We are a start-up that supplies medics and rescue teams with unmanned vehicles. They need an unarmed, battery-driven, tracked carrier, steered by radio, to bring supplies forward and casualties back without risking a driver.

1. Carry 300 kg. A stretcher 2,290 mm long and 585 mm wide must lie flat in the bed, held by 50 mm ratchet straps.
2. Provide 8 kW of drive power from a 51 V battery, which suits our chargers. Laden, reach 5.5 km/h, turn on the spot on turf, climb short banks of 20 degrees, and stay parked on 25 degrees with the power off. Cover 20 km on farm tracks per charge.
3. Cross soft ground at no more than 20 kPa mean pressure, laden. Leave 300 mm under the hull, laden and at rest. Roll over 60 mm stones without jolting the casualty, and wade 400 mm of water.
4. Fit our trailer: at most 3.2 m long, 1.75 m wide, 1.5 m high and 1,000 kg empty.
5. Carry an 868 MHz control modem, a 2.4 GHz video transmitter, and a day and a thermal camera that look forward over the load.
6. A helper at the tail must be able to stop it at once. A dead vehicle must be towable with 2 t shackles.
7. Work in mud, rain and air of 35 °C. Two people must be able to change the battery in the field without lifting the vehicle.
8. We need 60 a year, the first five with users within six months. Aim for 25,000 euros each to build, and 30,000 euros for all tooling.
9. The maker is a general engineering firm with machining, fabrication, sheet metal, painting and assembly. It buys in castings, forgings, mouldings, gears, printed parts, pressings and electronics.

# The design

**What the load and the ground ask for**

My mass budget is 800 kg empty, but the pieces add up to about 905 kg. I therefore size for 1,205 kg laden, or 11.8 kN.

Turning on turf is the hardest drive case. With 1,320 mm of ground contact, tracks 1,120 mm apart and a friction of 0.9, each track needs 0.9 × 11.8 × 1.32 / (4 × 1.12) = 3.1 kN. Rolling resistance adds 0.3 kN. At the sprocket's pitch radius of 223.5 mm that is about 770 N·m. A 20 degree bank takes 4.6 kN in all, or 515 N·m a side.

**A track without a mould**

A purpose-made rubber belt needs a mould for only 120 belts a year. A stock belt dictates length and pitch, and is scrapped whole when it tears. The tooling limit decides for two strands of bought S77 conveyor chain, joined by steel shoes. It can be shortened and repaired in pairs of links.

The shoes are sawn from S355 rectangular tube, alternately 60 and 40 mm wide. Their end plates are cropped from strip and welded to the chain. Guide horns run to 200 a vehicle, 12,000 a year, so they earn the one progressive die. The first five sets can be laser-cut and bent while it is made.

Shoes 269 mm long give 11.8 / (2 × 1.32 × 0.27) = 16.6 kPa.

**Turning 13 N·m into 450**

A 40:1 gearbox at each sprocket would have to carry the whole peak torque. I split the ratio instead: a bought 8:1 right-angle reducer, then a sealed 530 chain from 15 to 75 teeth. The reducer then sees 26 × 8 = 208 N·m against its 260, which keeps it small and cheap. The chain pulls 208 / 0.0382 = 5.4 kN, against a strength of 40 kN. It also pulls sideways on the reducer's shaft, 44 mm out from the flange; the reducer's maker has yet to confirm that load.

Each 4 kW motor gives 12.7 × 40 × 0.89 = 450 N·m at the sprocket, and about 920 for some seconds. At 3,000 rpm the sprocket turns at 75 rpm; 24 teeth of 58.34 mm make that 6.3 km/h.

The motors lie lengthwise. Set end to end across the 664 mm tub, two motors with brakes and encoders would leave about 59 mm a side for a reducer.

The reducer slides 22 mm to tension its chain, on an O-ring sealed aluminium plate that keeps the wall's slots shut.

**Wheels on fixed axles**

Each toothed wheel has two laser-cut discs, joined by a welded 115 mm tube, with bolted hubs. Welding pulls the discs, so the hub seats are milled afterwards.

Reversing at full pull is the worst case for the idler: 4.1 kN in both runs loads it with 8.2 kN. On a lever of 197 mm that bends the 60 mm axle root to 76 MPa. A 6012 and a 6208 bearing share the load at 4.1 kN each, against ratings of about 30 kN.

The idler's carrier moves 80 mm on an M16 screw and is clamped by four M12 bolts. Taking out a pair of links needs 58 mm.

**Four springs for sixteen wheels**

Rigid axles would lift the hull over every stone, and an arm for each axle would need eight springs. I use four trailing arms, each with a rocking bogie that shares its load between two axles. Each wheel carries 0.74 kN at rest and is rated for 180 kg.

A laden bogie presses up with 2.95 kN, 284 mm behind its pivot. The coil-over, on a 343 mm lever, must give 2.44 kN. The payload takes 14 mm of the 83 mm of bump travel and leaves 69.

In a turn, 2.7 kN of side force acts 511 mm from the pivot's axis. It bends the 40 mm pin to about 220 MPa. Pin, beam and arm are therefore S355, which yields at about 325 MPa in the 80 mm bar that the pin's collar needs. The 1.5 mm fillet at the pin's root roughly doubles the 220 MPa there, so fatigue at the fillet and in the collar's weld must be worked out before release. Arms and bogies run on greased bronze bushes, which suit small, slow angles.

The idler is not sprung, so a bump slackens the track. Four nylon rollers carry the top run, and six HDPE skids catch it when it sags.

**A shallow tub under the bed**

A 3 mm tub holds drives, electrics and battery, and its floor stands at 385 mm. Sawn steel tubes beside it and through it carry the running gear. The bed floor above is 664 mm wide between the walls and 612 between the tie lugs, with about 2,420 mm in front of the mast. The stretcher goes in over the open front.

Sheet parts are laser-cut and bent, with 3 mm inside bends in 2 and 3 mm S235 and 6 mm in the S355 bed floor. Panels too large to tumble get their free edges broken by 0.4 mm. Pins, axles and hubs are turned.

Two sheet-metal mast legs stand on the bed floor and are stayed to the tub's walls. They carry the radios, stop button and wiring. The cameras sit at 1,150 and 1,182 mm. The antenna cover is sintered PA12, which needs no tool.

**Power, air and signals**

At rated power the 51.2 V, 120 Ah pack gives about 180 A, through a 250 A fuse, isolator and contactor. Peaks reach 400 A for seconds. An aluminium plate carries the controllers' heat into the floor.

Two fans draw air in at the nose, past the battery, along the motors and out at the tail. If 180 m³/h passes the filters, 1.6 kW of losses warms it by 27 K.

Looms run through grommets in a bridge and the bulkhead, then by sealed connectors into the mast. The stop button drops contactor and brakes together. For towing, a T-handle in the tail releases both brakes by cable, and switches on the brakes then keep the drives off.

**Building and servicing**

The hull is welded in a fixture and painted. Gear motors go in from above; toothed wheels, suspension units and tracks then go on from outside. Equipment, battery, mast, hatches and rails follow. The battery, 500 × 330 mm and 55 kg, lifts out through a 580 × 536 mm opening.

**Check against the brief**

- Payload of 300 kg: to be tested. Stretcher: met, with 27 mm to spare in width. Straps: not met. They fit the 78 mm bars, but cross about 245 mm above the bed floor, clear of a low stretcher. The tie lugs, 155 mm up, must move down and take the straps' hooks; their height and strength are to be worked out, and the hold tested.
- Power and voltage: met, 8 kW and 51 V. Speed: met, 6.3 km/h.
- Turning on turf: torque is there for seconds (770 of 920 N·m); long turns to be tested.
- 20 degree bank: 4.6 kN needed, 4.0 rated and 8.2 peak; heat and grip to be tested.
- Parking on 25 degrees: the brakes hold 2 × 16 × 40 / 0.2235 = 5.7 kN against 5.0; grip to be tested. A 1.5-fold hold is usual, so each brake must give 1.5 × 5.0 × 223.5 / (2 × 40) = 21 N·m; it will also stop harder.
- Range: to be tested. 6.1 kWh over 20 km allows 307 Wh/km.
- Ground pressure: met, 16.6 kPa. Clearance: met under the hull, 350 mm at the drain plug; beside it, the drive chains come down to about 290 mm, and guards may hang lower. Whether the 300 mm applies there too is a question for the buyer; if so, the chain wheels must be smaller.
- 60 mm stones: within the travel of arms and bogies; ride to be tested.
- Wading: the grille cut-outs start 467 mm up when laden; sealing to be tested.
- Size: met, 2,850 × 1,576 × 1,332 mm. Mass: to be weighed; about 905 kg is inside the limit, but over my own budget.
- Radios and cameras: fitted; view over the load to be tested.
- Stop button: within reach at the tail, on the left mast leg; stopping distance to be tested. Towing: eyes take 2 t shackles; the pull is to be tested.
- 35 °C: exhaust air near 62 °C; motor temperatures to be tested. Mud and rain: to be tested.
- Battery change: the pack clears the hatch, but lifting 55 kg out of the bed by hand puts 27.5 kg on each person, above the 25 kg usual for an easy lift. It must become two packs of 60 Ah; how they share peak current is to be worked out, and the lift tested.
- Sixty a year and first five in six months: to be tested by the first build.
- Cost and tooling: not costed; parts, labour, the horn die and the welding fixtures must be priced against 25,000 and 30,000 euros. Bought chain, the split ratio and laser-cut weldments serve both.

Three weak spots stay open. Track slack in bump must be worked out against the 38 mm guide horns, so that no track is thrown. The track chain is not sealed and will wear; its life is to be worked out. The drive chains run open in mud and can also catch a hand at the tail, so each needs a fixed guard that keeps out both; its room beside the track is to be worked out.

**Loose stretcher, bare chains**

The model that follows still lacks the lower tie lugs, stronger brakes, split battery and chain guards. All four hold up its release, as do the open sums above.

design.py (build123d, millimetres) builds the pieces and their assembly, and ends with product, the parts list, where each made piece names the folder of its shop programs. Its other words: bodies: what moves as one, the first standing still; joins: how the copies of a body hold; joints: a tree, each at 0 in the pose drawn; stops: copies that meet at the end of a range; loops: pins that close a linkage; couples: gears, screws, belts and cables; rolls: how it runs on the floor; springs: their two ends; cables: drawn only; order: each copy with the way it comes from, and how far; show: about six seconds of the product at work; along: threaded on before the wire is fixed; carries: the load of its use; yearly: how many are made in a year; spec: the ratings, loads, sizes and flows of such a product; drives: what moves each axis; tools: tool points with their payload. Part 1 of 4:

FILE: design.py
"""Tracked unmanned carrier: +x is forward, +y left, the origin lies on the ground under the drive axle."""
import cmath
import functools
import math

from build123d import *


# ---- Stock
SHEET, HULL, PLATE, THICK, HEAVY = 2, 3, 6, 10, 15
BEND_R, S355_BEND_R, PLATE_BEND_R = 3, 6, 8
TUBE, TUBE_WALL, RAIL_WALL = 40, 2, 3  # square frame tube
BEAM, BEAM_WALL = 50, 4  # square pivot beam
PIPE_D, PIPE_WALL = 33.7, 2.6
AXLE_TUBE, HUB_TUBE = (70, 5), (115, 2)  # diameter and wall; the axle tube is drawn to EN 10305-1, its bore within 0.3
WELD_PLAY = 0.3  # a cut hole over what is welded into it
EDGE_BREAK, SHORT_EDGE = 0.4, 15  # chamfer on the cut edges of panels that are too large to tumble; notches and reliefs go without
SIDES = {"right": -1, "left": 1}

# ---- Metric fasteners
COARSE = {3: 0.5, 4: 0.7, 5: 0.8, 6: 1, 8: 1.25, 10: 1.5, 12: 1.75, 16: 2}
TAP_DRILL = {4: 3.3, 6: 5, 10: 8.5, 12: 10.2, 16: 14}
CLEAR = {3: 3.2, 4: 4.5, 6: 6.6, 8: 9, 10: 11, 12: 13, 16: 17, 20: 20.5}
CLOSE_10 = 10.5  # fine clearance hole
HEXAGON = {4: (7, 2.8), 6: (10, 4), 8: (13, 5.3), 10: (16, 6.4), 12: (18, 7.5), 16: (24, 10), 20: (30, 12.5)}  # across flats, head height
WASHER = {6: (6.4, 12, 1.6), 8: (8.4, 16, 1.6), 10: (10.5, 20, 2), 12: (13, 24, 2.5)}  # ISO 7089: bore, outside, thickness
RIVET_HOLE, RIVET_HEAD, RIVET_H, RIVET_THREAD = 9, 13, 3.5, (-5.5, -16.5)  # closed-end rivet nut M6
PANEL_THREAD, PANEL_PITCH = 20, 1.5

# ---- Track: two strands of plain ISO 487 S77 chain, with a wide shoe between the outer links and a narrow one between the inner links, welded on by their end plates
TRACK_Y, STRAND_Y = 560, 156
PITCH, LINKS = 58.34, 100
LINK_ROLLER, LINK_PIN, LINK_INSIDE, LINK_PLATE, LINK_DEPTH, LINK_PLAY = 18.26, 8.92, 22.23, 4, 26.2, 0.3
SHOE_H, SHOE_WALL = 30, 1.8  # the tread bears 3.6 kN on a stone
INNER_LINK_Y = STRAND_Y - LINK_INSIDE / 2 - LINK_PLATE
OUTER_LINK_Y = INNER_LINK_Y - LINK_PLAY - LINK_PLATE
WIDE_END, NARROW_END = (40, SHEET), (25, PLATE)  # width and thickness: one lies between the pins, the other between the outer links
WIDE_SHOE, NARROW_SHOE = (60, 2 * (OUTER_LINK_Y - WIDE_END[1])), (40, 2 * (INNER_LINK_Y - NARROW_END[1]))  # width and length
HORN_W, HORN_TIP, HORN_R, HORN_H, HORN_SHOULDER, HORN_SPAN = 46, 32, 8, 38, 16, 90
HORN_WINDOW = (32, 58, 8)  # the horn is welded to its shoe through it
FIRST_PIN_X = 1030

# ---- Toothed wheels
DRIVE, IDLER = (0, 500), (2130, 558)
TEETH, TIP_R, SEAT_R, WEB_R = 24, 241, 9.3, 196
WORKING_FACE, PRESSURE_ANGLE = 10, 20  # the steep foot of each flank keeps the S77 chain's rollers seated when the track is slack
TOOTH_BEVEL = (12, 3)  # length and depth on each side: it leads a wandering chain on
WEB_KEY = (12, 5)  # width and height: it sets a wheel's two rings in phase, and lies under the weld
PITCH_R = PITCH / 2 / math.sin(math.pi / TEETH)
SPOKES, SPOKE_W, WINDOW_IN, WINDOW_OUT = 5, 44, 93, 181
EYE_AT, EYE_D, EYE_HOLE, RIB_W = 145, 56, 29, 26
WHEEL_TURN, DRIVE_SPOKE, IDLER_SPOKE = 77, 61, 10
HUB_D, HUB_FLANGE, HUB_BORE, HUB_PCD, HUB_BOLTS = 170, 14, 110, 144, 6
SOCKET, SOCKET_WALL, SOCKET_Z = 35, 3, (26, 46)  # the square tube in the hub's nose
HUB_CAP = (22, 4)
BEARING_W = 18
BEARING = (40, 52.6, 69, 80)  # 6208-2RS, which locates the wheel: bore, inner ring, seal, outside
ROOT_BEARING = (60, 71.3, 86.5, 95)  # 6012-2RS, which floats on the axle
CIRCLIP_GROOVE, CIRCLIP_SLOT = 83.5, 2.65  # DIN 472
SEAL_D, SEAL_OD, SEAL_W = 60, 80, 8  # DIN 3760 AS
ROD_D, ROD_TAP = 20, 24
WEB_GAP = 2 * STRAND_Y - THICK
WEB_IN, WEB_OUT = TRACK_Y - WEB_GAP / 2 - PLATE, TRACK_Y + WEB_GAP / 2 + PLATE  # ring and web are welded lying flush on the table
AXLE_ROOT, AXLE_COLLAR, AXLE_SHANK, AXLE_NECK, AXLE_FILLET = 282, 357, 59.5, 48, 3
CHAIN_Y, CHAIN_WHEEL_T = 370, 8
CHAIN_SPACER_L = WEB_IN - HUB_FLANGE - CHAIN_Y - CHAIN_WHEEL_T / 2
INNER_HUB_L = WEB_IN - CHAIN_Y + CHAIN_WHEEL_T / 2

# ---- Suspension; points of an arm are measured from its pivot
PIVOT_X, PIVOT_Z = (848, 1762), 425
BUMP, DROOP, NOSE_DOWN, NOSE_UP = 15, 8, 15, {"rear": 28, "front": 20}  # a bogie's rock counts from its arm
WHEEL_D, WHEEL_W, WHEEL_HUB, WHEEL_Y, WHEEL_BORE, WHEEL_SEAT, RIM_D = 230, 76, 64, 90, 25, 47, 94
BOGIE_PIN, BOGIE_HALF = (-284, SHOE_H + WHEEL_D / 2 - PIVOT_Z), 203
ARM_HOLE, LOW_EYE, TOP_EYE, SPRING_BAR = (-169, -87), (-298, -192), (-410, 152), -424
ARM_GAP, JOURNAL_L, BOGIE_GAP, BOSS_L, BOSS_D, BOSS_BAND = 26, 53, 53.4, 48.5, 58, 64
NIPPLE_TURN = (0, 140)  # at the arm's pivot and at the bogie's
ARM_END_R, SHIN_ANGLE = 38, 57
ARM_SPACER = (45, 8)  # it ties the plates together against the side force of a turn, and is welded 3 deep and flush
COLLAR_D, COLLAR_T = 78, 12  # the pivot pin's collar closes the beam, with a 5 mm fillet weld all round
PIVOT_FILLET = 1.5  # at the root of the journal, inside the bend of the bush
FINGER_ANGLE, FINGER_L, FINGER_W = 160, 122, 20
STOP_D, STOP_SPIGOT, STOP_R = 24, 18, 120  # the bogie's stops meet the arm's shin and its finger
ROAD_AXLE_D, SPRING_BAR_D, CAP_WASHER_D = 32, 30, 54
SPRING_BAR_HOLE = SPRING_BAR_D + WELD_PLAY
COIL_D, COIL_WIRE, COIL_TURNS, LOW_SEAT, TOP_SEAT = 72, 10, 12, 62, 34
SHOCK_L = math.dist(LOW_EYE, TOP_EYE)
SHOCK_ANGLE = math.degrees(math.atan2(TOP_EYE[0] - LOW_EYE[0], TOP_EYE[1] - LOW_EYE[1]))
DAMPER_ROD, DAMPER_STROKE, PISTON_H, BUFFER_L = 218, 150, 12, 45  # at full bump the buffer is squeezed 20 mm, and the piston has 11 to spare
ROLLER_X, ROLLER_Z, ROLLER_D, ROLLER_W = (606, 1551), 650, 120, 70
SKID_X, SKID, SKID_RAMP = (470, 905, 1340), (220, 25, 40), 30  # they carry the top run when a bump slackens it
SKID_SCREWS, SKID_SEAT, SKID_BORE = (-30, 30), 22, 14
SKID_SLEEVE, SLEEVE_FLANGE = 9, (13, 1.5)  # it keeps the screw's preload off the plastic

# ---- Greased bronze bushes of the arms and bogies: ISO 3547
BUSH_BORE = 40  # shaft diameter
BUSH_OD = 44  # housing bore
BUSH_L = 20  # length in all, flange included
BUSH_FLANGE = 55  # flange diameter
BUSH_WALL = 2.0  # wall and flange thickness
BUSH_CH = 1  # length of the 20 degree lead-in outside

# ---- Frame
UPPER_Y, UPPER_Z, UPPER_REAR, LOWER_Z, LOWER_REAR = 480, 612, 357, 405, 385
CROSS_X, CROSS_D, CROSS_WALL, CROSS_HALF = 1670, 42.4, 3.2, 545
BEAM_HALF = TRACK_Y - JOURNAL_L / 2 - COLLAR_T
BRACE_RUN = 135
OUTRIGGER_X = [x + SPRING_BAR for x in PIVOT_X]
STRUT_X = (412, 1326, 1570)
FORK_HALF, FORK_W, FORK_TOP, FORK_DEEP, FORK_HOLE = TRACK_Y - UPPER_Y - TUBE / 2, 50, 20, 78, 12.5
NOSE_ANGLE, NOSE_L = 28, 185
TENSION = (-60, 20)  # idler travel
SLIDER_BOLTS, LUG_X, SCREW_Y = (120, 110), 75, 304
BEARERS = [(1930, 647), (2255, 647), (1930, 500), (2255, 500)]
TENSION_X, TENSION_IN, TENSION_LOW = (1885, 2285), 327, 470
TENSION_RIB = (BEARERS[3][0] - BEARERS[2][0] + TUBE / 2, 50)
TOW_HOLE, FRONT_TOW, TOW_EYE_W, TOW_EYE_OUT = 26, (2252, 572), 60, 45  # for 2 t shackles
SILL_X, SILL_H = (-90, 1560), 70  # takes the outriggers' thrust
POST_X, POST_T = (735, 1290, 1717), 30  # they stiffen the bed's walls
REAR_POST_W = 80  # under the rear strap bracket

# ---- Tub and deck
TUB_HALF, BELLY_Z, BED_Z, WALL_Z = 335, 385, 670, 660
TUB_IN, FLOOR_Z = TUB_HALF - HULL, BELLY_Z + HULL
BELLY = [(-170, BED_Z - HULL - 1), (-70, BELLY_Z), (1520, BELLY_Z), (1620, BED_Z - HULL - 1)]
DECK_Z, DECK_HALF, SKIRT = 880, 750, 46
BULKHEAD_X = PIVOT_X[0] + BEAM / 2
DECK_EDGE = DECK_HALF - BEND_R - SHEET
DECK_X = (-290, 735, 1294, 2188)  # rear edge, two seams, mudguard bend
SEAM = 1
CREASE, DRAIN = ((715, TUB_IN), (DECK_X[0], 725)), 6.5  # the rear panels fall toward the bed
DRAIN_DROP = (CREASE[0][0] - CREASE[1][0]) * (CREASE[1][1] - CREASE[0][1]) / math.dist(*CREASE) * math.tan(math.radians(DRAIN))
GUARD_ANGLE, GUARD_L, GUARD_SKIRT = 43, {"right": 272, "left": 130}, 30
RIB_X = (DECK_X[1], DECK_X[2], POST_X[2])
TIE_X, TIE_Z, TIE_TAB = (370, 755, 1340, 1755), 825, 24
BED_FRONT = 2330
HATCHES, HATCH_HALF, HATCH_LAP = {"drive": (-30, 800), "battery": (900, 1480)}, 268, 34
GASKET_T, SCREW_SPACING = 5, 210  # closed-cell EPDM foam, squeezed 30 % down to the rivet nuts' heads
STIFFENER, STIFFENER_L = 20, 2 * HATCH_HALF - 8
HANDLE, HANDLE_IN = (60, 120, 24), 70
SCUPPER, SCUPPER_Y = (120, 30), (-265, 0, 265)
BILGE, BILGE_BOSS = (-20, 0), 50  # the tub's drain
RAIL_X, RAIL_Y, RAIL_Z, RAIL_D = (49, 1977), 762, 1062, 40
BRACKET_X, BAR_Z, BAR_L = (382, 1738), 906, 78
FALL_SHARE = (CREASE[0][0] - BRACKET_X[0] + REAR_POST_W / 2 + HULL) / (CREASE[0][0] - CREASE[1][0])
BRACKET_FALL, BRACKET_CREASE = FALL_SHARE * DRAIN_DROP, FALL_SHARE * (CREASE[1][1] - CREASE[0][1])
LOCK_BOLT = (-32, -8)  # from the strap bar; keeps the rail from folding

# ---- Mast
MAST_HALF, MAST_Z, MAST_REAR, MAST_FRONT, REAR_LEAN, FRONT_LEAN = 265, 1230, -434, -346, 21, 25
MAST_IN = MAST_HALF - HULL
HEAD_FRONT, HEAD_REAR, HEAD_LIP, LEG_FLANGE = 248, 286, 32, 45  # lengths down the slopes
FOOT_X, FOOT_Y = (-196, -152, -108), 292
MAST_SOCKET, LANE_Y = (-130, 228), 238
STAY_FRONT, STAY_Z = -225, (785, 830)
HOOD_X, HOOD_Z, HOOD_HALF = -258, (1120, 1218), 58
CAMERA, THERMAL = (-24, 1150), (22, 1182)
DOME, DOME_D, DOME_H, DOME_NECK, DOME_PCD = (-384, 195), 152, 90, 10, 104
STOP_BUTTON = (-356, 1151)
RADIO_DOWN, RADIO_STUDS = (345, 500), 116
MODULE_AT, MODULE_STUDS, MODULE_H, PORT_PITCH = (42, 130), 86, 24, 16  # diplexer and video switch on the head's floor

# ---- Drive: right-angle reducer and a sealed ISO 10190 530 chain
CHAIN_PITCH, CHAIN_ROLLER, CHAIN_LINKS, PINION_TEETH, CHAIN_TEETH, CHAIN_RISE = 15.875, 10.16, 90, 15, 75, 4
CHAIN_BEVEL = (6, 1.5)
REDUCER_RATIO, REDUCER_BOLTS, REDUCER_PILOT, PILOT_L, REDUCER_DEEP, REDUCER_NECK = 8, 100, 80, 12, 140, 102
CHAIN_TAKE_UP = (-2, 20)  # the reducer's travel: 2.5 % of wear, and more than a pair of links
SLIDE_PLATE, SLIDE_GROOVE = (186, 142, 21), (170, 126, 13)  # length, height and corner; the O-ring stays outside the wall's slots all the way
CORD, GROOVE_W, GROOVE_DEEP = 4, 5, 3.1
SHAFT_D, KEY_SEAT, TAIL_D, TAIL_SEAT, OUTPUT_D, OUTPUT_SEAT = 25, 8.5, 20, 6.5, 32, 11
MOTOR_KEY, BRAKE_KEY, PINION_KEY = (8, 7, 25), (6, 6, 20), (10, 8, 50)  # DIN 6885 A: width, height, length
PINION_T, PINION_HUB, PINION_L = 8.7, 57, 54
REDUCER_W, REDUCER_TAP, OUTPUT_TAP, PAPER_T = 130, 21, 28, 0.5
REDUCER_Y = TUB_IN - PLATE - 0.88 * PAPER_T
OUTPUT_L = CHAIN_Y + PINION_L / 2 - 0.5 - REDUCER_Y
MOTOR_D, MOTOR_L, MOTOR_FLANGE, MOTOR_BOLTS = 160, 190, 170, 140
BRAKE_D, BRAKE_L, BRAKE_PCD, BRAKE_SOCKET, ENCODER_PCD = 128, 57.4, 112, 48, 76
RELEASE_Z, RELEASE_ARM, RELEASE_ANGLE, RELEASE_PULL, RELEASE_NECK = 32, 116, 10, 20, 45  # the brakes' hand release
RELEASE_SWITCH, RELEASE_SWITCH_AT = (20, 18, 7), (84, 37)  # size, and radius and height on the brake: the lever holds it closed at rest
MOTOR_KEY_Z, BRAKE_KEY_Z = -28, MOTOR_L + 19
STUB_D, STUB_FLAT, ENCODER_RING, ENCODER_RING_Z = 12, 5.5, (30, 10), MOTOR_L + BRAKE_L + 9  # the ring slides onto the motor's stub, so no force goes through the motor's bearings
SET_SCREW = (4, 8)  # it holds the ring on the stub's flat

# ---- Cooling: air comes in at the nose, passes the battery, is blown along the motors and leaves at the tail
FAN_AT = (185, 522)  # in line with a motor
GRILLE, GRILLE_HOLE, GRILLE_SCREWS, GRILLE_UP, GRILLE_Y = 156, 125, 140, 165, 205

# ---- Electrics
BATTERY_X, BATTERY, MAT_T, STRAP_X, STRAP_FOOT = 1190, (500, 330, 230), 5, 130, 198
PAD_T, PAD_SQUEEZE = 10, 3
HEAT_Z = FLOOR_Z + THICK
BRIDGE_X, FEED_Z, LOOM_Z, POLE_Y, SIGNAL = 232, 436, 570, 40, (56, 622)
LOOM_HOLE, LOOM_BORE = 40, 32
CHARGE_FUSE_Z, FUSE_SCREWS = 635, [(0, -30), (0, 30)]
BRIDGE_HOLES = [(0, FEED_Z), (0, LOOM_Z), (-SIGNAL[0], SIGNAL[1]), SIGNAL]
EQUIPMENT = {  # places on the heat plate, and each unit's screw holes
    "Motor controller": ([(140, -150), (140, 150)], [(x, y) for x in (-70, 70) for y in (-100, 100)]),
    "Contactor": ([(140, 0)], [(-45, 0), (45, 0)]),
    "Control fuse": ([(212, 0)], FUSE_SCREWS),
    "Cable bridge": ([(BRIDGE_X, 0)], [(19, -65), (19, 65)]),
    "Converter": ([(305, 0)], [(0, -62), (0, 62)]),
    "Electronics box": ([(530, 0)], [(x, y) for x in (-112, 112) for y in (-45, 45)]),
    "Main fuse": ([(730, 0)], [(0, -35), (0, 35)]),
}
HEAT_STUDS = [(240, -150), (240, 150), (770, -65), (770, 65)]
FOOT_T = 4
BOX, BOX_WALL, BOX_BOSS, GLAND_X, GLAND_Z = (200, 130, 70), 3, 12, (-60, -30, 0, 30, 60), 45
BOARD, PLUG_Y, FAN_PLUG, BOARD_HOLES = (150, 90, 1.6), 30, 68, [(x, y) for x in (-70, 0, 70) for y in (-40, 40)]

# ---- Turned outlines: where they start, then each diameter and where it ends
OUTER_HUB = (-26, (HUB_BORE - 0.2, 0), (HUB_D, HUB_FLANGE), (78, 24), (60, 42))
OUTER_HUB_BORE = (OUTER_HUB[0], (BEARING[3] - 0.02, 0), (71, 2), (CAP_WASHER_D + 2, 8), (HUB_CAP[0], SOCKET_Z[0]), (45, OUTER_HUB[-1][1]))
INNER_HUB = (-BEARING_W, (HUB_BORE - 0.2, 0), (HUB_D, HUB_FLANGE), (HUB_BORE - 0.2, INNER_HUB_L))
INNER_HUB_BORE = (-BEARING_W, (ROOT_BEARING[3] - 0.02, 0), (88, INNER_HUB_L - 12), (74, INNER_HUB_L - SEAL_W - 0.5), (SEAL_OD, INNER_HUB_L))
AXLE = (0, (AXLE_SHANK, AXLE_COLLAR - AXLE_ROOT), (AXLE_TUBE[0], AXLE_COLLAR + PLATE - AXLE_ROOT), (ROOT_BEARING[0] - 0.02, WEB_IN + BEARING_W + 3 - AXLE_ROOT),
        (AXLE_NECK, WEB_OUT - BEARING_W - AXLE_ROOT), (BEARING[0] - 0.02, WEB_OUT - 0.5 - AXLE_ROOT))
PIVOT_PIN = (-50, (40, 0), (COLLAR_D, COLLAR_T), (BUSH_BORE - 0.04, COLLAR_T + JOURNAL_L))  # its spigot clears the beam's seam, and the fixture holds it in line
ARM_BOSS = (-BOSS_L / 2, (BOSS_D, -ARM_GAP / 2), (BOSS_BAND, ARM_GAP / 2), (BOSS_D, BOSS_L / 2))
ARM_BOSS_BORE = (-BOSS_L / 2, (BUSH_OD, BOSS_L / 2))
BOGIE_SLEEVE, BOGIE_SLEEVE_BORE = (-JOURNAL_L / 2, (BUSH_BORE - 0.04, JOURNAL_L / 2)), 12.5
BOGIE_STOP = (-BOGIE_GAP / 2 - PLATE, (STOP_SPIGOT, -BOGIE_GAP / 2), (STOP_D, BOGIE_GAP / 2), (STOP_SPIGOT, BOGIE_GAP / 2 + PLATE))
AXLE_SHOULDER, AXLE_END = WHEEL_Y - WHEEL_HUB / 2, WHEEL_Y + WHEEL_HUB / 2 - 0.5
ROAD_AXLE = (-AXLE_END, (WHEEL_BORE - 0.02, -AXLE_SHOULDER), (ROAD_AXLE_D, AXLE_SHOULDER), (WHEEL_BORE - 0.02, AXLE_END))
END_TAP, LEAD_IN = 30, 0.8

UP = (Align.CENTER, Align.CENTER, Align.MIN)
CORNER = (Align.MIN, Align.MIN)
CUT = Mode.SUBTRACT


# ================================================================ Worked-out places
def polar(r, degrees):
    return cmath.rect(r, math.radians(degrees))


def xy(p):
    return p.real, p.imag


def chain_radius(teeth):
    return CHAIN_PITCH / 2 / math.sin(math.pi / teeth)


def chain_centres():
    """The distance between the axes at which the drive chain is taut."""
    c = 300
    for _ in range(20):
        a = math.asin((chain_radius(CHAIN_TEETH) - chain_radius(PINION_TEETH)) / c)
        links = 2 * c * math.cos(a) / CHAIN_PITCH + CHAIN_TEETH * (0.5 + a / math.pi) + PINION_TEETH * (0.5 - a / math.pi)
        c += (CHAIN_LINKS - links) * CHAIN_PITCH / 2
    return c


CHAIN_C, CHAIN_TIP = chain_centres(), chain_radius(CHAIN_TEETH) + 3
CHAIN_SLOPE = math.degrees(math.asin((chain_radius(CHAIN_TEETH) - chain_radius(PINION_TEETH)) / CHAIN_C))
PINION = xy(complex(*DRIVE) + polar(CHAIN_C, CHAIN_RISE))


def drive_chain_pins():
    """The drive chain's pins about the drive axle, clockwise from the top of the chain wheel."""
    big, small, a = chain_radius(CHAIN_TEETH), chain_radius(PINION_TEETH), CHAIN_SLOPE
    run, wrap = CHAIN_C * math.cos(math.radians(a)) / CHAIN_PITCH, PINION_TEETH * (0.5 - a / 180)
    pins = []
    for s in range(CHAIN_LINKS):
        if s < run:
            pins.append(polar(big, 90 - a) + polar(s * CHAIN_PITCH, -a))
        elif s < run + wrap:
            pins.append(CHAIN_C + polar(small, 90 - a - (s - run) * 360 / PINION_TEETH))
        elif s < 2 * run + wrap:
            pins.append(CHAIN_C + polar(small, a - 90) - polar((s - run - wrap) * CHAIN_PITCH, a))
        else:
            pins.append(polar(big, a - 90 - (s - 2 * run - wrap) * 360 / CHAIN_TEETH))
    return [p * polar(1, CHAIN_RISE) for p in pins]


def track_half(way, wheel, toothed, roller):
    """Track pins from the middle of the ground run, past a road wheel, round a toothed wheel and over a carrier roller."""
    def tangent(p, centre, r):
        return (centre - p) / abs(centre - p) * cmath.exp(-1j * way * math.asin(min(r / abs(centre - p), 1)))

    pins, over = [complex(FIRST_PIN_X, SHOE_H)], ROLLER_D / 2 + HULL
    while way * (pins[-1] - wheel).real < 0:
        pins.append(pins[-1] + way * PITCH)
    while abs(pins[-1] - toothed) > math.hypot(PITCH_R, PITCH):
        heading = tangent(pins[-1], toothed, PITCH_R)
        if abs(pins[-1] - wheel) < math.hypot(WHEEL_D / 2, PITCH):
            heading = min(heading, tangent(pins[-1], wheel, WHEEL_D / 2), key=lambda h: abs(cmath.phase(way * h)))
        pins.append(pins[-1] + PITCH * heading)
    while True:
        p = pins[-1] - toothed
        q = p / abs(p) * PITCH_R * cmath.exp(1j * way * math.acos((abs(p) ** 2 + PITCH_R ** 2 - PITCH ** 2) / (2 * abs(p) * PITCH_R)))
        if p.imag > PITCH_R / 2 and way * (tangent(pins[-1], roller, over) / (q - p)).imag < 0:
            break
        pins.append(toothed + q)
    while way * (pins[-1] - roller).real > 0:
        pins.append(pins[-1] + PITCH * tangent(pins[-1], roller, over))
    return pins


@functools.cache
def track_pins():
    """All pins of a track; its slack hangs between the carrier rollers."""
    axle = complex(BOGIE_PIN[0], PIVOT_Z + BOGIE_PIN[1])
    front = track_half(1, axle + PIVOT_X[1] + BOGIE_HALF, complex(*IDLER), complex(ROLLER_X[1], ROLLER_Z))
    rear = track_half(-1, axle + PIVOT_X[0] - BOGIE_HALF, complex(*DRIVE), complex(ROLLER_X[0], ROLLER_Z))
    count, span = LINKS + 2 - len(front) - len(rear), rear[-1] - front[-1]
    kink = math.sqrt(24 * (1 - abs(span) / (count * PITCH)) / (count ** 2 - 1))
    for k in range(count - 1):
        front.append(front[-1] + PITCH * span / abs(span) * cmath.exp(1j * kink * ((count - 1) / 2 - k)))
    return front + rear[:0:-1]


def link_places(pins):
    """Each link's middle, with x along the link and y along its pins."""
    return [Pos((p + q).real / 2, 0, (p + q).imag / 2) * Rot(0, -math.degrees(cmath.phase(q - p)), 0) for p, q in zip(pins, pins[1:] + pins[:1])]


def gap_angle(pins, centre, radius):
    """The angle of a tooth gap in which a roller lies."""
    return math.degrees(cmath.phase(min((p - complex(*centre) for p in pins), key=lambda p: abs(abs(p) - radius))))


def shock_length(arm_angle):
    return abs(complex(*TOP_EYE) - complex(*LOW_EYE) * polar(1, -arm_angle))


def bogie_stops(end):
    """The nose-up and the nose-down stop, from the bogie's pin."""
    aside = math.degrees(math.asin((ARM_END_R + STOP_D / 2) / STOP_R))
    return [xy(polar(STOP_R, angle)) for angle in (SHIN_ANGLE - aside - NOSE_UP[end], FINGER_ANGLE + aside + NOSE_DOWN)]


def mast_front(down, inset=0):
    """A point so far down the mast's front edge, and so far inside it."""
    return xy(complex(MAST_FRONT, MAST_Z) + complex(-inset, -down) * polar(1, FRONT_LEAN))


def mast_rear(down, inset=0):
    return xy(complex(MAST_REAR, MAST_Z) + complex(inset, -down) * polar(1, REAR_LEAN))


def slope(p, q):
    """The plane across the vehicle through two points (x, z): x runs from p to q, z points to the left of that way."""
    dx, dz = q[0] - p[0], q[1] - p[1]
    return Plane((p[0], 0, p[1]), x_dir=(dx, 0, dz), z_dir=(-dz, 0, dx))


def hatch_screws(name):
    x0, x1 = HATCHES[name][0] - HATCH_LAP / 2, HATCHES[name][1] + HATCH_LAP / 2
    y = HATCH_HALF + HATCH_LAP / 2
    spans = math.ceil((x1 - x0) / SCREW_SPACING)
    return [(x0 + (x1 - x0) * k / spans, s * y) for k in range(spans + 1) for s in (-1, 1)] + [(x, s * y / 3) for x in (x0, x1) for s in (-1, 1)]


def hatch_stiffeners(name):
    return sorted({x for x, _ in hatch_screws(name)})[1:-1]


def hatch_handles(name):
    return [(HATCHES[name][0] + HANDLE_IN, 0), (HATCHES[name][1] - HANDLE_IN, 0)]


def square(side_x, side_y=None):
    return [(i * side_x / 2, j * (side_y or side_x) / 2) for i in (-1, 1) for j in (-1, 1)]


RING_TURN = {at[0]: gap_angle(track_pins(), at, PITCH_R) for at in (DRIVE, IDLER)}
CHAIN_PINS = [p + complex(*DRIVE) for p in drive_chain_pins()]
PINION_TURN = gap_angle(CHAIN_PINS, PINION, chain_radius(PINION_TEETH))
HUB_TURN = {DRIVE[0]: WHEEL_TURN + math.remainder(gap_angle(CHAIN_PINS, DRIVE, chain_radius(CHAIN_TEETH)) - WHEEL_TURN, 360 / CHAIN_TEETH), IDLER[0]: WHEEL_TURN}
HEAD_BACK = slope(mast_rear(HEAD_REAR), mast_rear(0))  # z points out of the head
HEAD_UNDER = slope(mast_front(HEAD_FRONT), mast_rear(HEAD_REAR))
HEAD_FACE = slope(mast_front(0), mast_front(HEAD_FRONT))
TUB_BACK = slope(BELLY[1], BELLY[0])  # x runs up the slope, z points out of the tub
TUB_FRONT = Plane(slope(BELLY[2], BELLY[3]).location * Rot(180, 0, 0))
GRILLES = [plane.location * Pos(GRILLE_UP, s * GRILLE_Y) for plane in (TUB_BACK, TUB_FRONT) for s in (-1, 1)]
TOW_ROOT = TUB_BACK.to_local_coords(Vector(DRIVE[0], 0, DRIVE[1]))
COVER_SCREWS = [(x, y) for x in (19, HEAD_REAR - 19) for y in (-240, -80, 80, 240)]
HEAD_HOLES = [(45, s * LANE_Y) for s in (-1, 1)]  # they face down, and drain the head
HEAD_STUDS = [(MODULE_AT[0], s * MODULE_AT[1] + k * MODULE_STUDS / 2) for s in (-1, 1) for k in (-1, 1)]
BACK_HOLES = [(215, -80), (215, 80), (235, 0)]  # isolator, charging socket and brake release
STAY_BOLT = mast_front(422, 85)
RADIO_PLACES = [Pos(*mast_front(down, 50)) * Rot(0, 0, 90 + (FRONT_LEAN + REAR_LEAN) / 2) for down in RADIO_DOWN]


# ================================================================ Features that many pieces share
def disc(d, z0, z1, mode=Mode.ADD):
    with Locations((0, 0, z0)):
        Cylinder(d / 2, z1 - z0, align=UP, mode=mode)


def block(length, width, z0, z1, r=0, at=(0, 0), mode=Mode.ADD):
    with BuildSketch(Plane.XY.offset(z0)) as outline:
        with Locations(at):
            RectangleRounded(length, width, r) if r else Rectangle(length, width)
    extrude(outline.sketch, z1 - z0, mode=mode)


def hexagon(flats, z0, z1, places=((0, 0),), mode=Mode.ADD):
    with BuildSketch(Plane.XY.offset(z0)) as outline:
        with Locations(*places):
            RegularPolygon(flats / 2, 6, major_radius=False)
    extrude(outline.sketch, z1 - z0, mode=mode)


def holes(d, places):
    with Locations(*places):
        Circle(d / 2, mode=CUT)


def corners(sketch, *points):
    return [sketch.vertices().sort_by_distance((*p, 0))[0] for p in points]


def stepped(steps, edge=LEAD_IN, bore=False):
    """Points (radius, z) of a turned outline, with a lead-in chamfer on every outside corner."""
    start, *rest = steps
    sign, points = -1 if bore else 1, []
    for k, (d, end) in enumerate(rest):
        free = [not 0 <= j < len(rest) or sign * (d - rest[j][0]) > 0 for j in (k - 1, k + 1)]
        points += [(d / 2 - sign * edge, start), (d / 2, start + edge)] if free[0] else [(d / 2, start)]
        points += [(d / 2, end - edge), (d / 2 - sign * edge, end)] if free[1] else [(d / 2, end)]
        start = end
    return points


def half_section(outside, bore=None, lead_in=LEAD_IN):
    outer = stepped(outside)
    inner = stepped(bore, lead_in, bore=True) if bore else [(0, outer[0][1]), (0, outer[-1][1])]
    with BuildSketch(Plane.XZ) as section:
        Polygon(*outer, *inner[::-1], align=None)
    return section.sketch


def drilled_depth(d, depth):
    return depth + 3 * COARSE[d]


def tapped_end(d, depth, z, way=-1):
    """A blind tapped hole on the axis, from the face at z."""
    r, deep = TAP_DRILL[d] / 2, drilled_depth(d, depth)
    outline = [(0, 0), (d / 2, 0), (d / 2, depth), (r, depth), (r, deep), (0, deep + r / math.tan(math.radians(59)))]
    with BuildSketch(Plane.XZ) as section:
        Polygon(*[(x, z + way * down) for x, down in outline], align=None)
    revolve(section.sketch, Axis.Z, mode=CUT)


def fold(plane, a, b, angle, t, r=BEND_R):
    """Adds a bend along the edge a to b of a sheet that lies on plane, to the right of that edge, and gives the plane of the flange."""
    start, end = plane.from_local_coords(a), plane.from_local_coords(b)
    along = (end - start).normalized()
    axis = Axis(start + plane.z_dir * (t + r if angle > 0 else -r), along if angle > 0 else -along)
    with BuildSketch(Plane(start, x_dir=along, z_dir=along.cross(plane.z_dir))) as edge:
        Rectangle((end - start).length, t, align=CORNER)
    revolve(edge.sketch, axis, abs(angle))
    turn = Axis((0, 0, 0), axis.direction)
    return Plane(axis.position + (start - axis.position).rotate(turn, abs(angle)), x_dir=along, z_dir=plane.z_dir.rotate(turn, abs(angle)))


def bent_section(plane, path, t, r=BEND_R):
    """The section of a sheet that is bent along path; the metal lies to the left of it."""
    points = [complex(*p) for p in path]
    ways = [(q - p) / abs(q - p) for p, q in zip(points, points[1:])]
    pairs = list(zip(ways[:1] + ways, ways + ways[-1:]))
    left = [p + 1j * t * (u + v) / (1 + (v / u).real) for p, (u, v) in zip(points, pairs)]
    with BuildSketch(plane) as section:
        Polygon(*map(xy, points + left[::-1]), align=None)
        for p, q, (u, v) in list(zip(points, left, pairs))[1:-1]:
            outer, inner = (p, q) if (v / u).imag > 0 else (q, p)
            fillet(corners(section, xy(outer)), r + t)
            fillet(corners(section, xy(inner)), r)
    return section.sketch


def box_section(w, h, wall):
    with BuildSketch() as section:
        RectangleRounded(w, h, 2 * wall)
        RectangleRounded(w - 2 * wall, h - 2 * wall, wall, mode=CUT)
    return section.sketch


def pipe_section(d, wall):
    with BuildSketch() as section:
        Circle(d / 2)
        Circle(d / 2 - wall, mode=CUT)
    return section.sketch


def mitre(z, angle, keep):
    split(bisect_by=Plane((0, 0, z), z_dir=(-math.sin(math.radians(angle)), 0, math.cos(math.radians(angle)))), keep=keep)


def square_tube(length, size=TUBE, wall=TUBE_WALL):
    with BuildPart() as tube:
        extrude(box_section(size, size, wall), length)
    return tube.part


def round_tube(d, wall, length):
    with BuildPart() as tube:
        extrude(pipe_section(d, wall), length)
    return tube.part


def round_bar(d, length):
    with BuildPart() as bar:
        Cylinder(d / 2, length, align=UP)
    return bar.part


def ring(bore, d, t):
    return round_tube(d, (d - bore) / 2, t)


def mirrored(left):
    with BuildPart() as right:
        add(mirror(left, Plane.XZ, mode=Mode.PRIVATE))
    return right.part


def cut_edges(blank, t, free=lambda middle: True):
    """The straight cut edges on both faces of a panel that lie free. Each is a plane at its middle (x along it, y into the face, z out of it) and its length."""
    def uncut(face):
        lengths = [edge.length for edge in face.edges()]
        return 2 * face.area > t * sum(lengths) or all(abs(length - t) > 1e-4 for length in lengths)

    skin = blank.faces().filter_by(uncut)
    rims = [edge for face in skin for edge in face.edges()]
    for face in skin.filter_by(GeomType.PLANE):
        for edge in face.edges().filter_by(GeomType.LINE):
            if rims.count(edge) == 1 and edge.length > SHORT_EDGE and free(edge @ 0.5):
                ways = [Plane(edge @ 0.5, x_dir=(edge % 0.5) * k, z_dir=face.normal_at()) for k in (1, -1)]
                yield next(way for way in ways if face.is_inside(way.from_local_coords((0, EDGE_BREAK)))), edge.length


def dressed(blank, t, free=lambda middle: True):
    """A panel with its free edges broken; those that lie in a weld stay square."""
    with BuildSketch(Plane.YZ) as section:
        RegularPolygon(EDGE_BREAK, 4)
    chamfers = [plane * Pos(-length / 2, 0) * extrude(section.sketch, length) for plane, length in cut_edges(blank, t, free)]
    with BuildPart() as panel:
        add(blank)
        add(chamfers, mode=CUT)
    return panel.part


def dressed_all_round(blank):
    """A flat plate with every edge of both faces broken."""
    with BuildPart() as plate:
        add(blank)
        chamfer(plate.faces().filter_by(Plane.XY).edges(), EDGE_BREAK)
    return plate.part


def reducer_slots():
    """Openings for the drive axle's tube and for the reducer, which slides to tension its chain."""
    travel = CHAIN_TAKE_UP[1] - CHAIN_TAKE_UP[0]
    holes(AXLE_TUBE[0] + WELD_PLAY, [DRIVE])
    with Locations((PINION[0] + sum(CHAIN_TAKE_UP) / 2, PINION[1])):
        SlotCenterToCenter(travel, REDUCER_PILOT + WELD_PLAY, mode=CUT)
        with Locations(*square(REDUCER_BOLTS)):
            SlotCenterToCenter(travel, CLEAR[10], mode=CUT)


def bevel_teeth(tip, t, long, deep):
    """Thins the tips of a toothed plate from both sides."""
    with BuildSketch(Plane.XZ) as wedges:
        Polygon((tip - long, 0), (tip + 1, 0), (tip + 1, deep + deep / long), align=None)
        Polygon((tip - long, t), (tip + 1, t - deep - deep / long), (tip + 1, t), align=None)
    revolve(wedges.sketch, Axis.Z, mode=CUT)


def chain_teeth(teeth):
    """The outline of an ISO 606 sprocket, with a gap on +x."""
    p, seat, flank = chain_radius(teeth), 0.505 * CHAIN_ROLLER + 0.1, 0.12 * CHAIN_ROLLER * (teeth + 2)
    half = 65 - 45 / teeth
    end = p + polar(seat, 180 - half)
    centre = p + polar(seat + flank, 180 - half)
    mid, tip = (centre + polar(flank, math.degrees(run / flank) - half) for run in (3, 6))
    with BuildLine() as gap:
        for arc in ((tip.conjugate(), mid.conjugate(), end.conjugate()), (end.conjugate(), p - seat, end), (end, mid, tip)):
            ThreePointArc(*map(xy, arc))
        Line(xy(tip), xy(tip.conjugate() * polar(1, 360 / teeth)))
    with BuildSketch() as outline:
        make_face([edge.rotate(Axis.Z, 360 * k / teeth) for k in range(teeth) for edge in gap.edges()])
    return outline.sketch


def key_seat(z, seat, key):
    width, _, length = key
    with BuildSketch(Plane.YZ.offset(seat)) as slot:
        with Locations((0, z)):
            SlotOverall(length, width, rotation=90)
    extrude(slot.sketch, width, mode=CUT)


def keyed_bore(d, z0, z1, seat, key):
    width, height, _ = key
    disc(d, z0, z1, CUT)
    block(height + 0.6, width, z0, z1, at=(seat + height / 2, 0), mode=CUT)


# ================================================================ Tub and deck
def side_wall(guard):
    top = DECK_Z - SHEET
    knee = complex(DECK_X[3] + BEND_R * math.tan(math.radians(GUARD_ANGLE / 2)), top)
    tip = knee + polar(guard, -GUARD_ANGLE)
    land = 6  # for the weld round the belly
    with BuildPart() as wall:
        with BuildSketch() as outline:
            Polygon((DECK_X[0], WALL_Z), (BELLY[0][0] - land, WALL_Z), (BELLY[1][0] - land, BELLY_Z - land), (BELLY[2][0] + land, BELLY_Z - land), (BELLY[3][0] + land, WALL_Z),
                    (BED_FRONT + S355_BEND_R + HULL, WALL_Z), xy(tip), xy(knee), (CREASE[0][0], top), (DECK_X[0], top - DRAIN_DROP), align=None)
            fillet(corners(outline, xy(knee), xy(tip)), 5)
            reducer_slots()
            with Locations(*[(x, TIE_Z) for x in TIE_X]):
                Rectangle(PLATE + WELD_PLAY, TIE_TAB + WELD_PLAY, mode=CUT)  # for the tie lugs' tabs
            with Locations((PIVOT_X[0], PIVOT_Z)):
                RectangleRounded(BEAM + WELD_PLAY, BEAM + WELD_PLAY, 2 * BEAM_WALL, mode=CUT)
        extrude(amount=HULL)
    return wall.part


def wall_rim(p):
    """On a side wall's lower or front edge; the others lie in welds or under plates."""
    under_plate = DRIVE[0] < p.X < BELLY[2][0] and p.Y > BELLY_Z
    return p.X > DECK_X[0] + HULL and p.Y < (WALL_Z + DECK_Z) / 2 and not under_plate


def make_right_side_wall():
    return dressed(side_wall(GUARD_L["right"]), HULL, wall_rim)


def make_left_side_wall():
    return dressed(side_wall(GUARD_L["left"]), HULL, wall_rim)


def make_belly():
    with BuildPart() as belly:
        extrude(bent_section(Plane.XZ, BELLY, HULL), TUB_IN, both=True)
        with BuildSketch(TUB_BACK):
            with Locations(*BACK_HOLES):
                Circle(CLEAR[PANEL_THREAD] / 2)
            with Locations((TOW_ROOT.X, 0)):
                Rectangle(TOW_EYE_W + WELD_PLAY, HEAVY + WELD_PLAY)
        extrude(amount=-HULL, mode=CUT)
        with BuildSketch(*GRILLES):
            RectangleRounded(GRILLE_HOLE, GRILLE_HOLE, 6)
            with Locations(*square(GRILLE_SCREWS)):
                Circle(4 / 2)
        extrude(amount=-HULL, mode=CUT)
        with Locations(BILGE):
            disc(CLEAR[PANEL_THREAD], BELLY_Z, FLOOR_Z, CUT)
    return belly.part


def make_drain_boss():
    return ring(PANEL_THREAD, BILGE_BOSS, HEAVY)


def make_tow_eye():  # it passes through the tail and pulls on the axle tube
    with BuildPart() as eye:
        with BuildSketch():
            SlotCenterPoint(((TOW_EYE_OUT + TOW_ROOT.Z) / 2, 0), (TOW_EYE_OUT, 0), TOW_EYE_W)
            holes(AXLE_TUBE[0], [(TOW_ROOT.Z, 0)])
            holes(TOW_HOLE, [(TOW_EYE_OUT, 0)])
        extrude(amount=HEAVY)
    return eye.part


def make_bulkhead():
    top = BED_Z - HULL
    with BuildPart() as bulkhead:
        with BuildSketch():
            with Locations((-TUB_IN, FLOOR_Z)):
                Rectangle(2 * TUB_IN, top - FLOOR_Z, align=CORNER)
            with Locations((-TUB_IN, top), (TUB_IN, top)):
                Rectangle(2 * TUBE, 2 * SILL_H, mode=CUT)
            with Locations((0, FLOOR_Z)):
                SlotOverall(40, 20, mode=CUT)  # lets water through to the drain
            with Locations(*[(s * FAN_AT[0], FAN_AT[1]) for s in (-1, 1)]):
                Circle(FAN_BORE / 2, mode=CUT)
                holes(CLEAR[4], square(FAN_P))
            holes(LOOM_HOLE, [(s * POLE_Y, LOOM_Z) for s in (-1, 1)])
            holes(6, [(y, CHARGE_FUSE_Z) for _, y in FUSE_SCREWS])
        extrude(amount=HULL)
    return bulkhead.part


def bed_floor():
    with BuildPart() as floor:
        with BuildSketch():
            with Locations((DECK_X[0], -TUB_IN)):
                Rectangle(BED_FRONT - DECK_X[0], 2 * TUB_IN, align=CORNER)
            for name, (x0, x1) in HATCHES.items():
                with Locations(((x0 + x1) / 2, 0)):
                    RectangleRounded(x1 - x0, 2 * HATCH_HALF, 15, mode=CUT)
                holes(RIVET_HOLE, hatch_screws(name))
            holes(RIVET_HOLE, [(x, s * FOOT_Y) for x in FOOT_X for s in (-1, 1)])
            holes(CLEAR[PANEL_THREAD], [(MAST_SOCKET[0], s * MAST_SOCKET[1]) for s in (-1, 1)])
        extrude(amount=HULL)
        with BuildSketch(fold(Plane.XY, (BED_FRONT, TUB_IN), (BED_FRONT, -TUB_IN), -90, HULL, S355_BEND_R)):
            Rectangle(2 * TUB_IN, 20, align=CORNER)
        extrude(amount=HULL)
    return floor.part


def floor_rim(p):
    """On a hatch opening or the front lip; the floor's other edges are welded to the walls."""
    return abs(p.Y) < TUB_IN - HULL and p.X > DECK_X[0] + HULL


def make_bed_floor():
    return dressed(bed_floor(), HULL, floor_rim)


def hatch(name, t, frame=False):
    x0, x1 = HATCHES[name]
    with BuildPart() as lid:
        with BuildSketch():
            with Locations(((x0 + x1) / 2, 0)):
                RectangleRounded(x1 - x0 + 2 * HATCH_LAP, 2 * (HATCH_HALF + HATCH_LAP), 15)
                if frame:
                    RectangleRounded(x1 - x0, 2 * HATCH_HALF, 15, mode=CUT)
            with Locations(*hatch_handles(name)):
                RectangleRounded(HANDLE[0] + WELD_PLAY, HANDLE[1] + WELD_PLAY, 10, mode=CUT)
            holes(RIVET_HEAD + 1 if frame else CLEAR[6], hatch_screws(name))
        extrude(amount=t)
    return lid.part


def hatch_rim(p):
    """On a hatch's outline; the handles are welded into its openings."""
    return all(math.dist((p.X, p.Y), handle) > HANDLE_IN for name in HATCHES for handle in hatch_handles(name))


def make_drive_hatch():
    return dressed(hatch("drive", HULL), HULL, hatch_rim)


def make_battery_hatch():
    return dressed(hatch("battery", HULL), HULL, hatch_rim)


def make_hatch_stiffener():
    return square_tube(STIFFENER_L, STIFFENER)


def make_drive_gasket():
    return hatch("drive", GASKET_T, frame=True)


def make_battery_gasket():
    return hatch("battery", GASKET_T, frame=True)


def rear_wall():
    half = [(TUB_HALF, WALL_Z), (650, 712), (DECK_HALF, DECK_Z - SKIRT), (DECK_HALF, DECK_Z), (CREASE[1][1], DECK_Z), (TUB_IN, DECK_Z - DRAIN_DROP)]
    with BuildPart() as wall:
        with BuildSketch() as outline:
            Polygon(*half, *[(-y, z) for y, z in half[::-1]], align=None)
            fillet(corners(outline, (DECK_HALF, DECK_Z), (-DECK_HALF, DECK_Z)), BEND_R + SHEET)
            with Locations(*[(y, BED_Z) for y in SCUPPER_Y]):
                RectangleRounded(*SCUPPER, 5, align=(Align.CENTER, Align.MIN), mode=CUT)  # they drain the bed
        extrude(amount=SHEET)
    return wall.part


def make_rear_wall():
    return dressed_all_round(rear_wall())


def skirt(plane, x0, x1, y, deep, cut0=0, cut1=0):
    """The flange down a deck panel's outer edge; its ends may be mitred."""
    flat = deep - BEND_R - SHEET
    with BuildSketch(fold(plane, (x0, y), (x1, y), -90, SHEET)) as flange:
        Polygon((0, 0), (x1 - x0, 0), (x1 - x0 - cut1 * flat, flat), (cut0 * flat, flat), align=None)
    extrude(flange.sketch, SHEET)


def rear_deck():
    x0, x1 = DECK_X[0] + 0.3, DECK_X[1] - SEAM / 2
    inner, outer = CREASE[0], (x0, CREASE[1][1])
    with BuildPart() as deck:
        with BuildSketch():
            Polygon(outer, inner, (x1, TUB_IN), (x1, DECK_EDGE), (x0, DECK_EDGE), align=None)
        extrude(amount=SHEET)
        skirt(Plane.XY, x0, x1, DECK_EDGE, SKIRT)
        fall = fold(Plane.XY, inner, outer, -DRAIN, SHEET)
        corner = fall.to_local_coords(Vector(x0, TUB_IN, -DRAIN_DROP))
        with BuildSketch(fall):
            Polygon((0, 0), (math.dist(inner, outer), 0), (corner.X, corner.Y), align=None)
        extrude(amount=SHEET)
    return deck.part


def make_left_rear_deck():
    return dressed(rear_deck(), SHEET)


def make_right_rear_deck():
    return mirrored(make_left_rear_deck())


def middle_deck():
    half = (DECK_X[2] - DECK_X[1] - SEAM) / 2
    with BuildPart() as deck:
        with BuildSketch():
            with Locations((-half, TUB_IN)):
                Rectangle(2 * half, DECK_EDGE - TUB_IN, align=CORNER)
        extrude(amount=SHEET)
        skirt(Plane.XY, -half, half, DECK_EDGE, SKIRT)
    return deck.part


def make_middle_deck():
    return dressed(middle_deck(), SHEET)


def front_deck(long):
    x0, x1, wide = DECK_X[2] + SEAM / 2, DECK_X[3], DECK_EDGE - TUB_IN
    cut = math.tan(math.radians(GUARD_ANGLE / 2))
    with BuildPart() as deck:
        with BuildSketch():
            with Locations((x0, TUB_IN)):
                Rectangle(x1 - x0, wide, align=CORNER)
        extrude(amount=SHEET)
        skirt(Plane.XY, x0, x1 - SEAM / 2, DECK_EDGE, SKIRT, cut1=cut)
        guard = fold(Plane.XY, (x1, DECK_EDGE), (x1, TUB_IN), -GUARD_ANGLE, SHEET)
        with BuildSketch(guard):
            Rectangle(wide, long, align=CORNER)
        extrude(amount=SHEET)
        skirt(Plane(guard.origin, x_dir=guard.y_dir, z_dir=guard.z_dir), SEAM / 2, long, 0, GUARD_SKIRT, cut0=cut)
    return deck.part


def make_left_front_deck():
    return dressed(front_deck(GUARD_L["left"]), SHEET)


def make_right_front_deck():
    return mirrored(dressed(front_deck(GUARD_L["right"]), SHEET))

def make_deck_rib():
    long = DECK_HALF - SHEET - TUB_HALF - POST_T
    with BuildPart() as rib:
        with BuildSketch() as outline:
            Polygon((0, 0), (0, -85), (long, -36), (long, 0), align=None)
            chamfer(corners(outline, (long, 0)), 5)
        extrude(amount=HULL)
    return rib.part


def make_bracket_rib():  # laps the rear post, under a rail foot, and clears the deck's fall
    long = DECK_HALF - SHEET - TUB_HALF
    with BuildPart() as rib:
        with BuildSketch() as outline:
            Polygon((0, -BRACKET_FALL), (0, -100), (POST_T, -100), (long, -36), (long, 0), (BRACKET_CREASE, 0), align=None)
            chamfer(corners(outline, (long, 0)), 5)
        extrude(amount=HULL)
    return rib.part


def make_tie_lug():
    with BuildPart() as lug:
        with BuildSketch() as outline:
            Rectangle(26, 48, align=(Align.MIN, Align.CENTER))
            fillet(outline.vertices().group_by(Axis.X)[-1], 12)
            Rectangle(2 * HULL, TIE_TAB)  # locates it in the wall
            with Locations((13, 0)):
                SlotOverall(30, 12, rotation=90, mode=CUT)
        extrude(amount=PLATE)
    return lug.part


# ================================================================ Frame
LOWER_RAILS = [(LOWER_REAR, PIVOT_X[0] - BEAM / 2), (PIVOT_X[0] + BEAM / 2, PIVOT_X[1] - BEAM / 2)]
BRACE = (BRACE_RUN, UPPER_Z - TUBE / 2 - PIVOT_Z - BEAM / 2)  # run and rise
STRUT = (UPPER_Y - TUB_HALF - TUBE / 2, UPPER_Z - LOWER_Z - TUBE)
STRUT_D = 26.9
POST_L = DECK_Z - SHEET - LOWER_Z - TUBE / 2
REAR_POST_L = DECK_Z - SHEET - math.ceil(BRACKET_FALL) - UPPER_Z - TUBE / 2
UPPER_L = CROSS_X - 10 - UPPER_REAR
SPRING_BAR_L = TRACK_Y + ARM_GAP / 2 + PLATE - UPPER_Y + TUBE / 2
SKID_RUN = SKID[2] / 2 / math.tan(math.radians(SKID_RAMP))


def lean(run, rise):
    return math.degrees(math.atan2(run, rise))


def make_upper_rail():
    with BuildPart() as rail:
        extrude(box_section(TUBE, TUBE, RAIL_WALL), UPPER_L)
        with BuildSketch(Plane.YZ):
            with Locations((0, CROSS_X - UPPER_REAR)):
                Circle(CROSS_D / 2)  # coped to the cross tube
            with Locations(*[(0, x - UPPER_REAR) for x in OUTRIGGER_X]):
                Circle(SPRING_BAR_HOLE / 2)
        extrude(amount=TUBE, both=True, mode=CUT)
        with BuildSketch(Plane.XZ):
            with Locations(*[(0, x + dx - UPPER_REAR) for x in SKID_X for dx in SKID_SCREWS]):
                Circle(6 / 2)  # tapped for the skids
        extrude(amount=-TUBE, mode=CUT)
    return rail.part


def make_track_skid():
    long, wide, high = SKID
    with BuildPart() as skid:
        block(high, wide, 0, long)
        for z, angle, keep in ((SKID_RUN, 90 - SKID_RAMP, Keep.TOP), (long - SKID_RUN, SKID_RAMP - 90, Keep.BOTTOM)):
            mitre(z, angle, keep)
        with Locations(*[Pos(high / 2, 0, long / 2 + dx) * Rot(0, 90, 0) for dx in SKID_SCREWS]):
            CounterBoreHole(SKID_SLEEVE / 2, SKID_BORE / 2, high - SKID_SEAT)
    return skid.part


def make_rear_lower_rail():
    return square_tube(LOWER_RAILS[0][1] - LOWER_RAILS[0][0])


def make_front_lower_rail():
    return square_tube(LOWER_RAILS[1][1] - LOWER_RAILS[1][0])


def make_outrigger():
    return square_tube(UPPER_Y - TUBE / 2 - TUB_HALF, wall=RAIL_WALL)


def make_bearer():
    return square_tube(2 * TENSION_IN)


def make_sill():
    with BuildPart() as sill:
        extrude(box_section(TUBE, SILL_H, TUBE_WALL), SILL_X[1] - SILL_X[0])
    return sill.part


def make_post():
    with BuildPart() as post:
        extrude(box_section(TUBE, POST_T, RAIL_WALL), POST_L)
    return post.part


def make_rear_post():
    with BuildPart() as post:
        extrude(box_section(REAR_POST_W, POST_T, RAIL_WALL), REAR_POST_L)
    return post.part


def make_pivot_beam():
    return square_tube(2 * BEAM_HALF, BEAM, BEAM_WALL)


def make_cross_tube():
    return round_tube(CROSS_D, CROSS_WALL, 2 * CROSS_HALF)


def make_axle_tube():
    return round_tube(*AXLE_TUBE, 2 * AXLE_COLLAR)


def leaning_pipe(d, run, rise):
    long = math.hypot(run, rise)
    with BuildPart() as pipe:
        extrude(pipe_section(d, PIPE_WALL), long + d, both=True)
        mitre(0, lean(run, rise), Keep.TOP)
        mitre(long, lean(run, rise), Keep.BOTTOM)
    return pipe.part


def make_brace():
    return leaning_pipe(PIPE_D, *BRACE)


def make_strut():
    return leaning_pipe(STRUT_D, *STRUT)


def make_nose_tube():
    with BuildPart() as tube:
        extrude(box_section(TUBE, TUBE, TUBE_WALL), NOSE_L, both=True)
        mitre(0, -NOSE_ANGLE, Keep.TOP)
    return tube.part


def make_drive_plate():
    with BuildPart() as plate:
        with BuildSketch():
            with Locations((172, 516)):
                RectangleRounded(460, 160, 25)
            with Locations((150, 516)):
                SlotOverall(160, 90, mode=CUT)
            reducer_slots()
        extrude(amount=PLATE)
    return plate.part


def tension_plate():
    with BuildPart() as plate:
        with BuildSketch() as outline:
            Polygon((TENSION_X[0], WALL_Z), (TENSION_X[0], TENSION_LOW), (TENSION_X[1], TENSION_LOW), (TENSION_X[1], WALL_Z), align=None)
            fillet(outline.vertices().group_by(Axis.Y)[0], 25)
            with Locations((IDLER[0] + sum(TENSION) / 2, IDLER[1])):
                SlotOverall(TENSION[1] - TENSION[0] + AXLE_SHANK, AXLE_SHANK + WELD_PLAY, mode=CUT)
                with Locations(*square(*SLIDER_BOLTS)):
                    SlotCenterToCenter(TENSION[1] - TENSION[0], CLEAR[12], mode=CUT)
            with Locations((1965, 578)):
                SlotOverall(100, 40, mode=CUT)
            holes(TOW_HOLE, [FRONT_TOW])
        extrude(amount=HEAVY)
    return plate.part


def tension_rim(p):
    """On a tension plate's ends or its lower edge."""
    return not (TENSION_X[0] + HULL < p.X < TENSION_X[1] - HULL and p.Y > TENSION_LOW + HULL)


def make_tension_plate():
    return dressed(tension_plate(), HEAVY, tension_rim)


def tension_rib():  # stiffens the tension plate's free edge against a blow on the idler
    with BuildPart() as rib:
        block(*TENSION_RIB, 0, PLATE, 3)
    return rib.part


def make_tension_rib():
    return dressed_all_round(tension_rib())


def make_tension_lug():
    with BuildPart() as lug:
        with BuildSketch() as outline:
            Polygon((0, -34), (52, -22), (52, 22), (0, 34), align=None)
            fillet(outline.vertices().group_by(Axis.X)[-1], 10)
            holes(16.4, [(TENSION_IN - SCREW_Y, 0)])
        extrude(amount=THICK)
    return lug.part


def make_slider():
    with BuildPart() as slider:
        with BuildSketch():
            RectangleRounded(SLIDER_BOLTS[0] + 40, SLIDER_BOLTS[1] + 40, 20)
            Circle((AXLE_SHANK + WELD_PLAY) / 2, mode=CUT)
            holes(12, square(*SLIDER_BOLTS))
        extrude(amount=HEAVY)
    return slider.part


def make_spring_bar():
    return round_bar(SPRING_BAR_D, SPRING_BAR_L)


def make_spring_lug():
    eye = complex(TOP_EYE[0] - SPRING_BAR, TOP_EYE[1] + PIVOT_Z - UPPER_Z)
    big, small = 27, 17
    flank = [eye / abs(eye) * cmath.exp(1j * k * math.acos((big - small) / abs(eye))) for k in (1, -1)]
    with BuildPart() as lug:
        with BuildSketch():
            with BuildLine():
                ThreePointArc(xy(big * flank[0]), xy(-big * eye / abs(eye)), xy(big * flank[1]))
                ThreePointArc(xy(eye + small * flank[0]), xy(eye + small * eye / abs(eye)), xy(eye + small * flank[1]))
                for way in flank:
                    Line(xy(big * way), xy(eye + small * way))
            make_face()
            Circle(SPRING_BAR_HOLE / 2, mode=CUT)
            holes(12.3, [xy(eye)])
        extrude(amount=PLATE)
    return lug.part


def make_roller_fork():
    top, bottom = FORK_TOP, -FORK_DEEP
    with BuildPart() as fork:
        extrude(bent_section(Plane.YZ, [(-FORK_HALF, top), (-FORK_HALF, bottom), (FORK_HALF, bottom), (FORK_HALF, top)], PLATE, PLATE_BEND_R), FORK_W / 2, both=True)
        Cylinder(FORK_HOLE / 2, 2 * FORK_HALF, rotation=(90, 0, 0), mode=CUT)
    return fork.part


def make_pivot_pin():
    with BuildPart() as pin:
        revolve(half_section(PIVOT_PIN), Axis.Z)
        fillet(pin.edges().filter_by(GeomType.CIRCLE).sort_by_distance((0, 0, COLLAR_T))[0], PIVOT_FILLET)
        tapped_end(12, END_TAP, PIVOT_PIN[-1][1])
    return pin.part


def axle_outline():
    """Points (radius, z) of an axle, which tapers from the root bearing to the outer bearing's shoulder."""
    return [point for point in stepped(AXLE) if point != (AXLE_NECK / 2, AXLE[3][1])]


def make_drive_axle():
    with BuildPart() as axle:
        with BuildSketch(Plane.XZ) as section:
            Polygon(*axle_outline(), (0, AXLE[-1][1]), (0, 0), align=None)
            fillet(corners(section, (AXLE[3][0] / 2, AXLE[2][1])), AXLE_FILLET)
        revolve(axis=Axis.Z)
        tapped_end(12, END_TAP, AXLE[-1][1])
    return axle.part


def make_idler_axle():
    with BuildPart() as axle:
        add(make_drive_axle())
        with Locations((0, 0, SCREW_Y - AXLE_ROOT)):
            Cylinder(16 / 2, AXLE_SHANK, rotation=(0, 90, 0), mode=CUT)  # tapped for the tension screw
    return axle.part


# ================================================================ Suspension
def make_arm_plate():
    def end(angle, along=0, aside=0):
        return xy(complex(*BOGIE_PIN) + complex(along, aside) * polar(1, angle))

    knee, notch, heel, instep = (-210, -30), (-274, -168), (-320, -168), (-321, -246)
    shin, throat = (end(SHIN_ANGLE, along, -ARM_END_R) for along in (0, 200))
    sole, tip, nail = (end(FINGER_ANGLE, *point) for point in ((0, ARM_END_R), (FINGER_L, ARM_END_R), (FINGER_L, ARM_END_R - FINGER_W)))
    with BuildPart() as plate:
        with BuildSketch() as outline:
            with BuildLine():
                Polyline(xy(polar(46, 111)), knee, notch, heel, instep, nail, tip, sole)
                RadiusArc(sole, shin, -ARM_END_R)
                Polyline(shin, throat, xy(polar(46, -61)))
                ThreePointArc(xy(polar(46, -61)), (46, 0), xy(polar(46, 111)))
            make_face()
            for corner, r in ((knee, 45), (notch, 6), (heel, 18), (instep, 12), (nail, 6), (tip, 6), (throat, 110)):
                fillet(corners(outline, corner), r)
            holes(BOSS_D + WELD_PLAY, [(0, 0), BOGIE_PIN])
            holes(ARM_SPACER[0] + WELD_PLAY, [ARM_HOLE])
            holes(12.3, [LOW_EYE])
        extrude(amount=PLATE)
    return plate.part


def make_arm_boss():
    with BuildPart() as boss:
        revolve(half_section(ARM_BOSS, ARM_BOSS_BORE, BUSH_WALL), Axis.Z)
        with Locations(Rot(0, 90, 0)):
            disc(GREASE_NIPPLE_D, 0, BOSS_BAND, CUT)  # grease goes in between the bushes and drives the dirt out at their flanges
    return boss.part
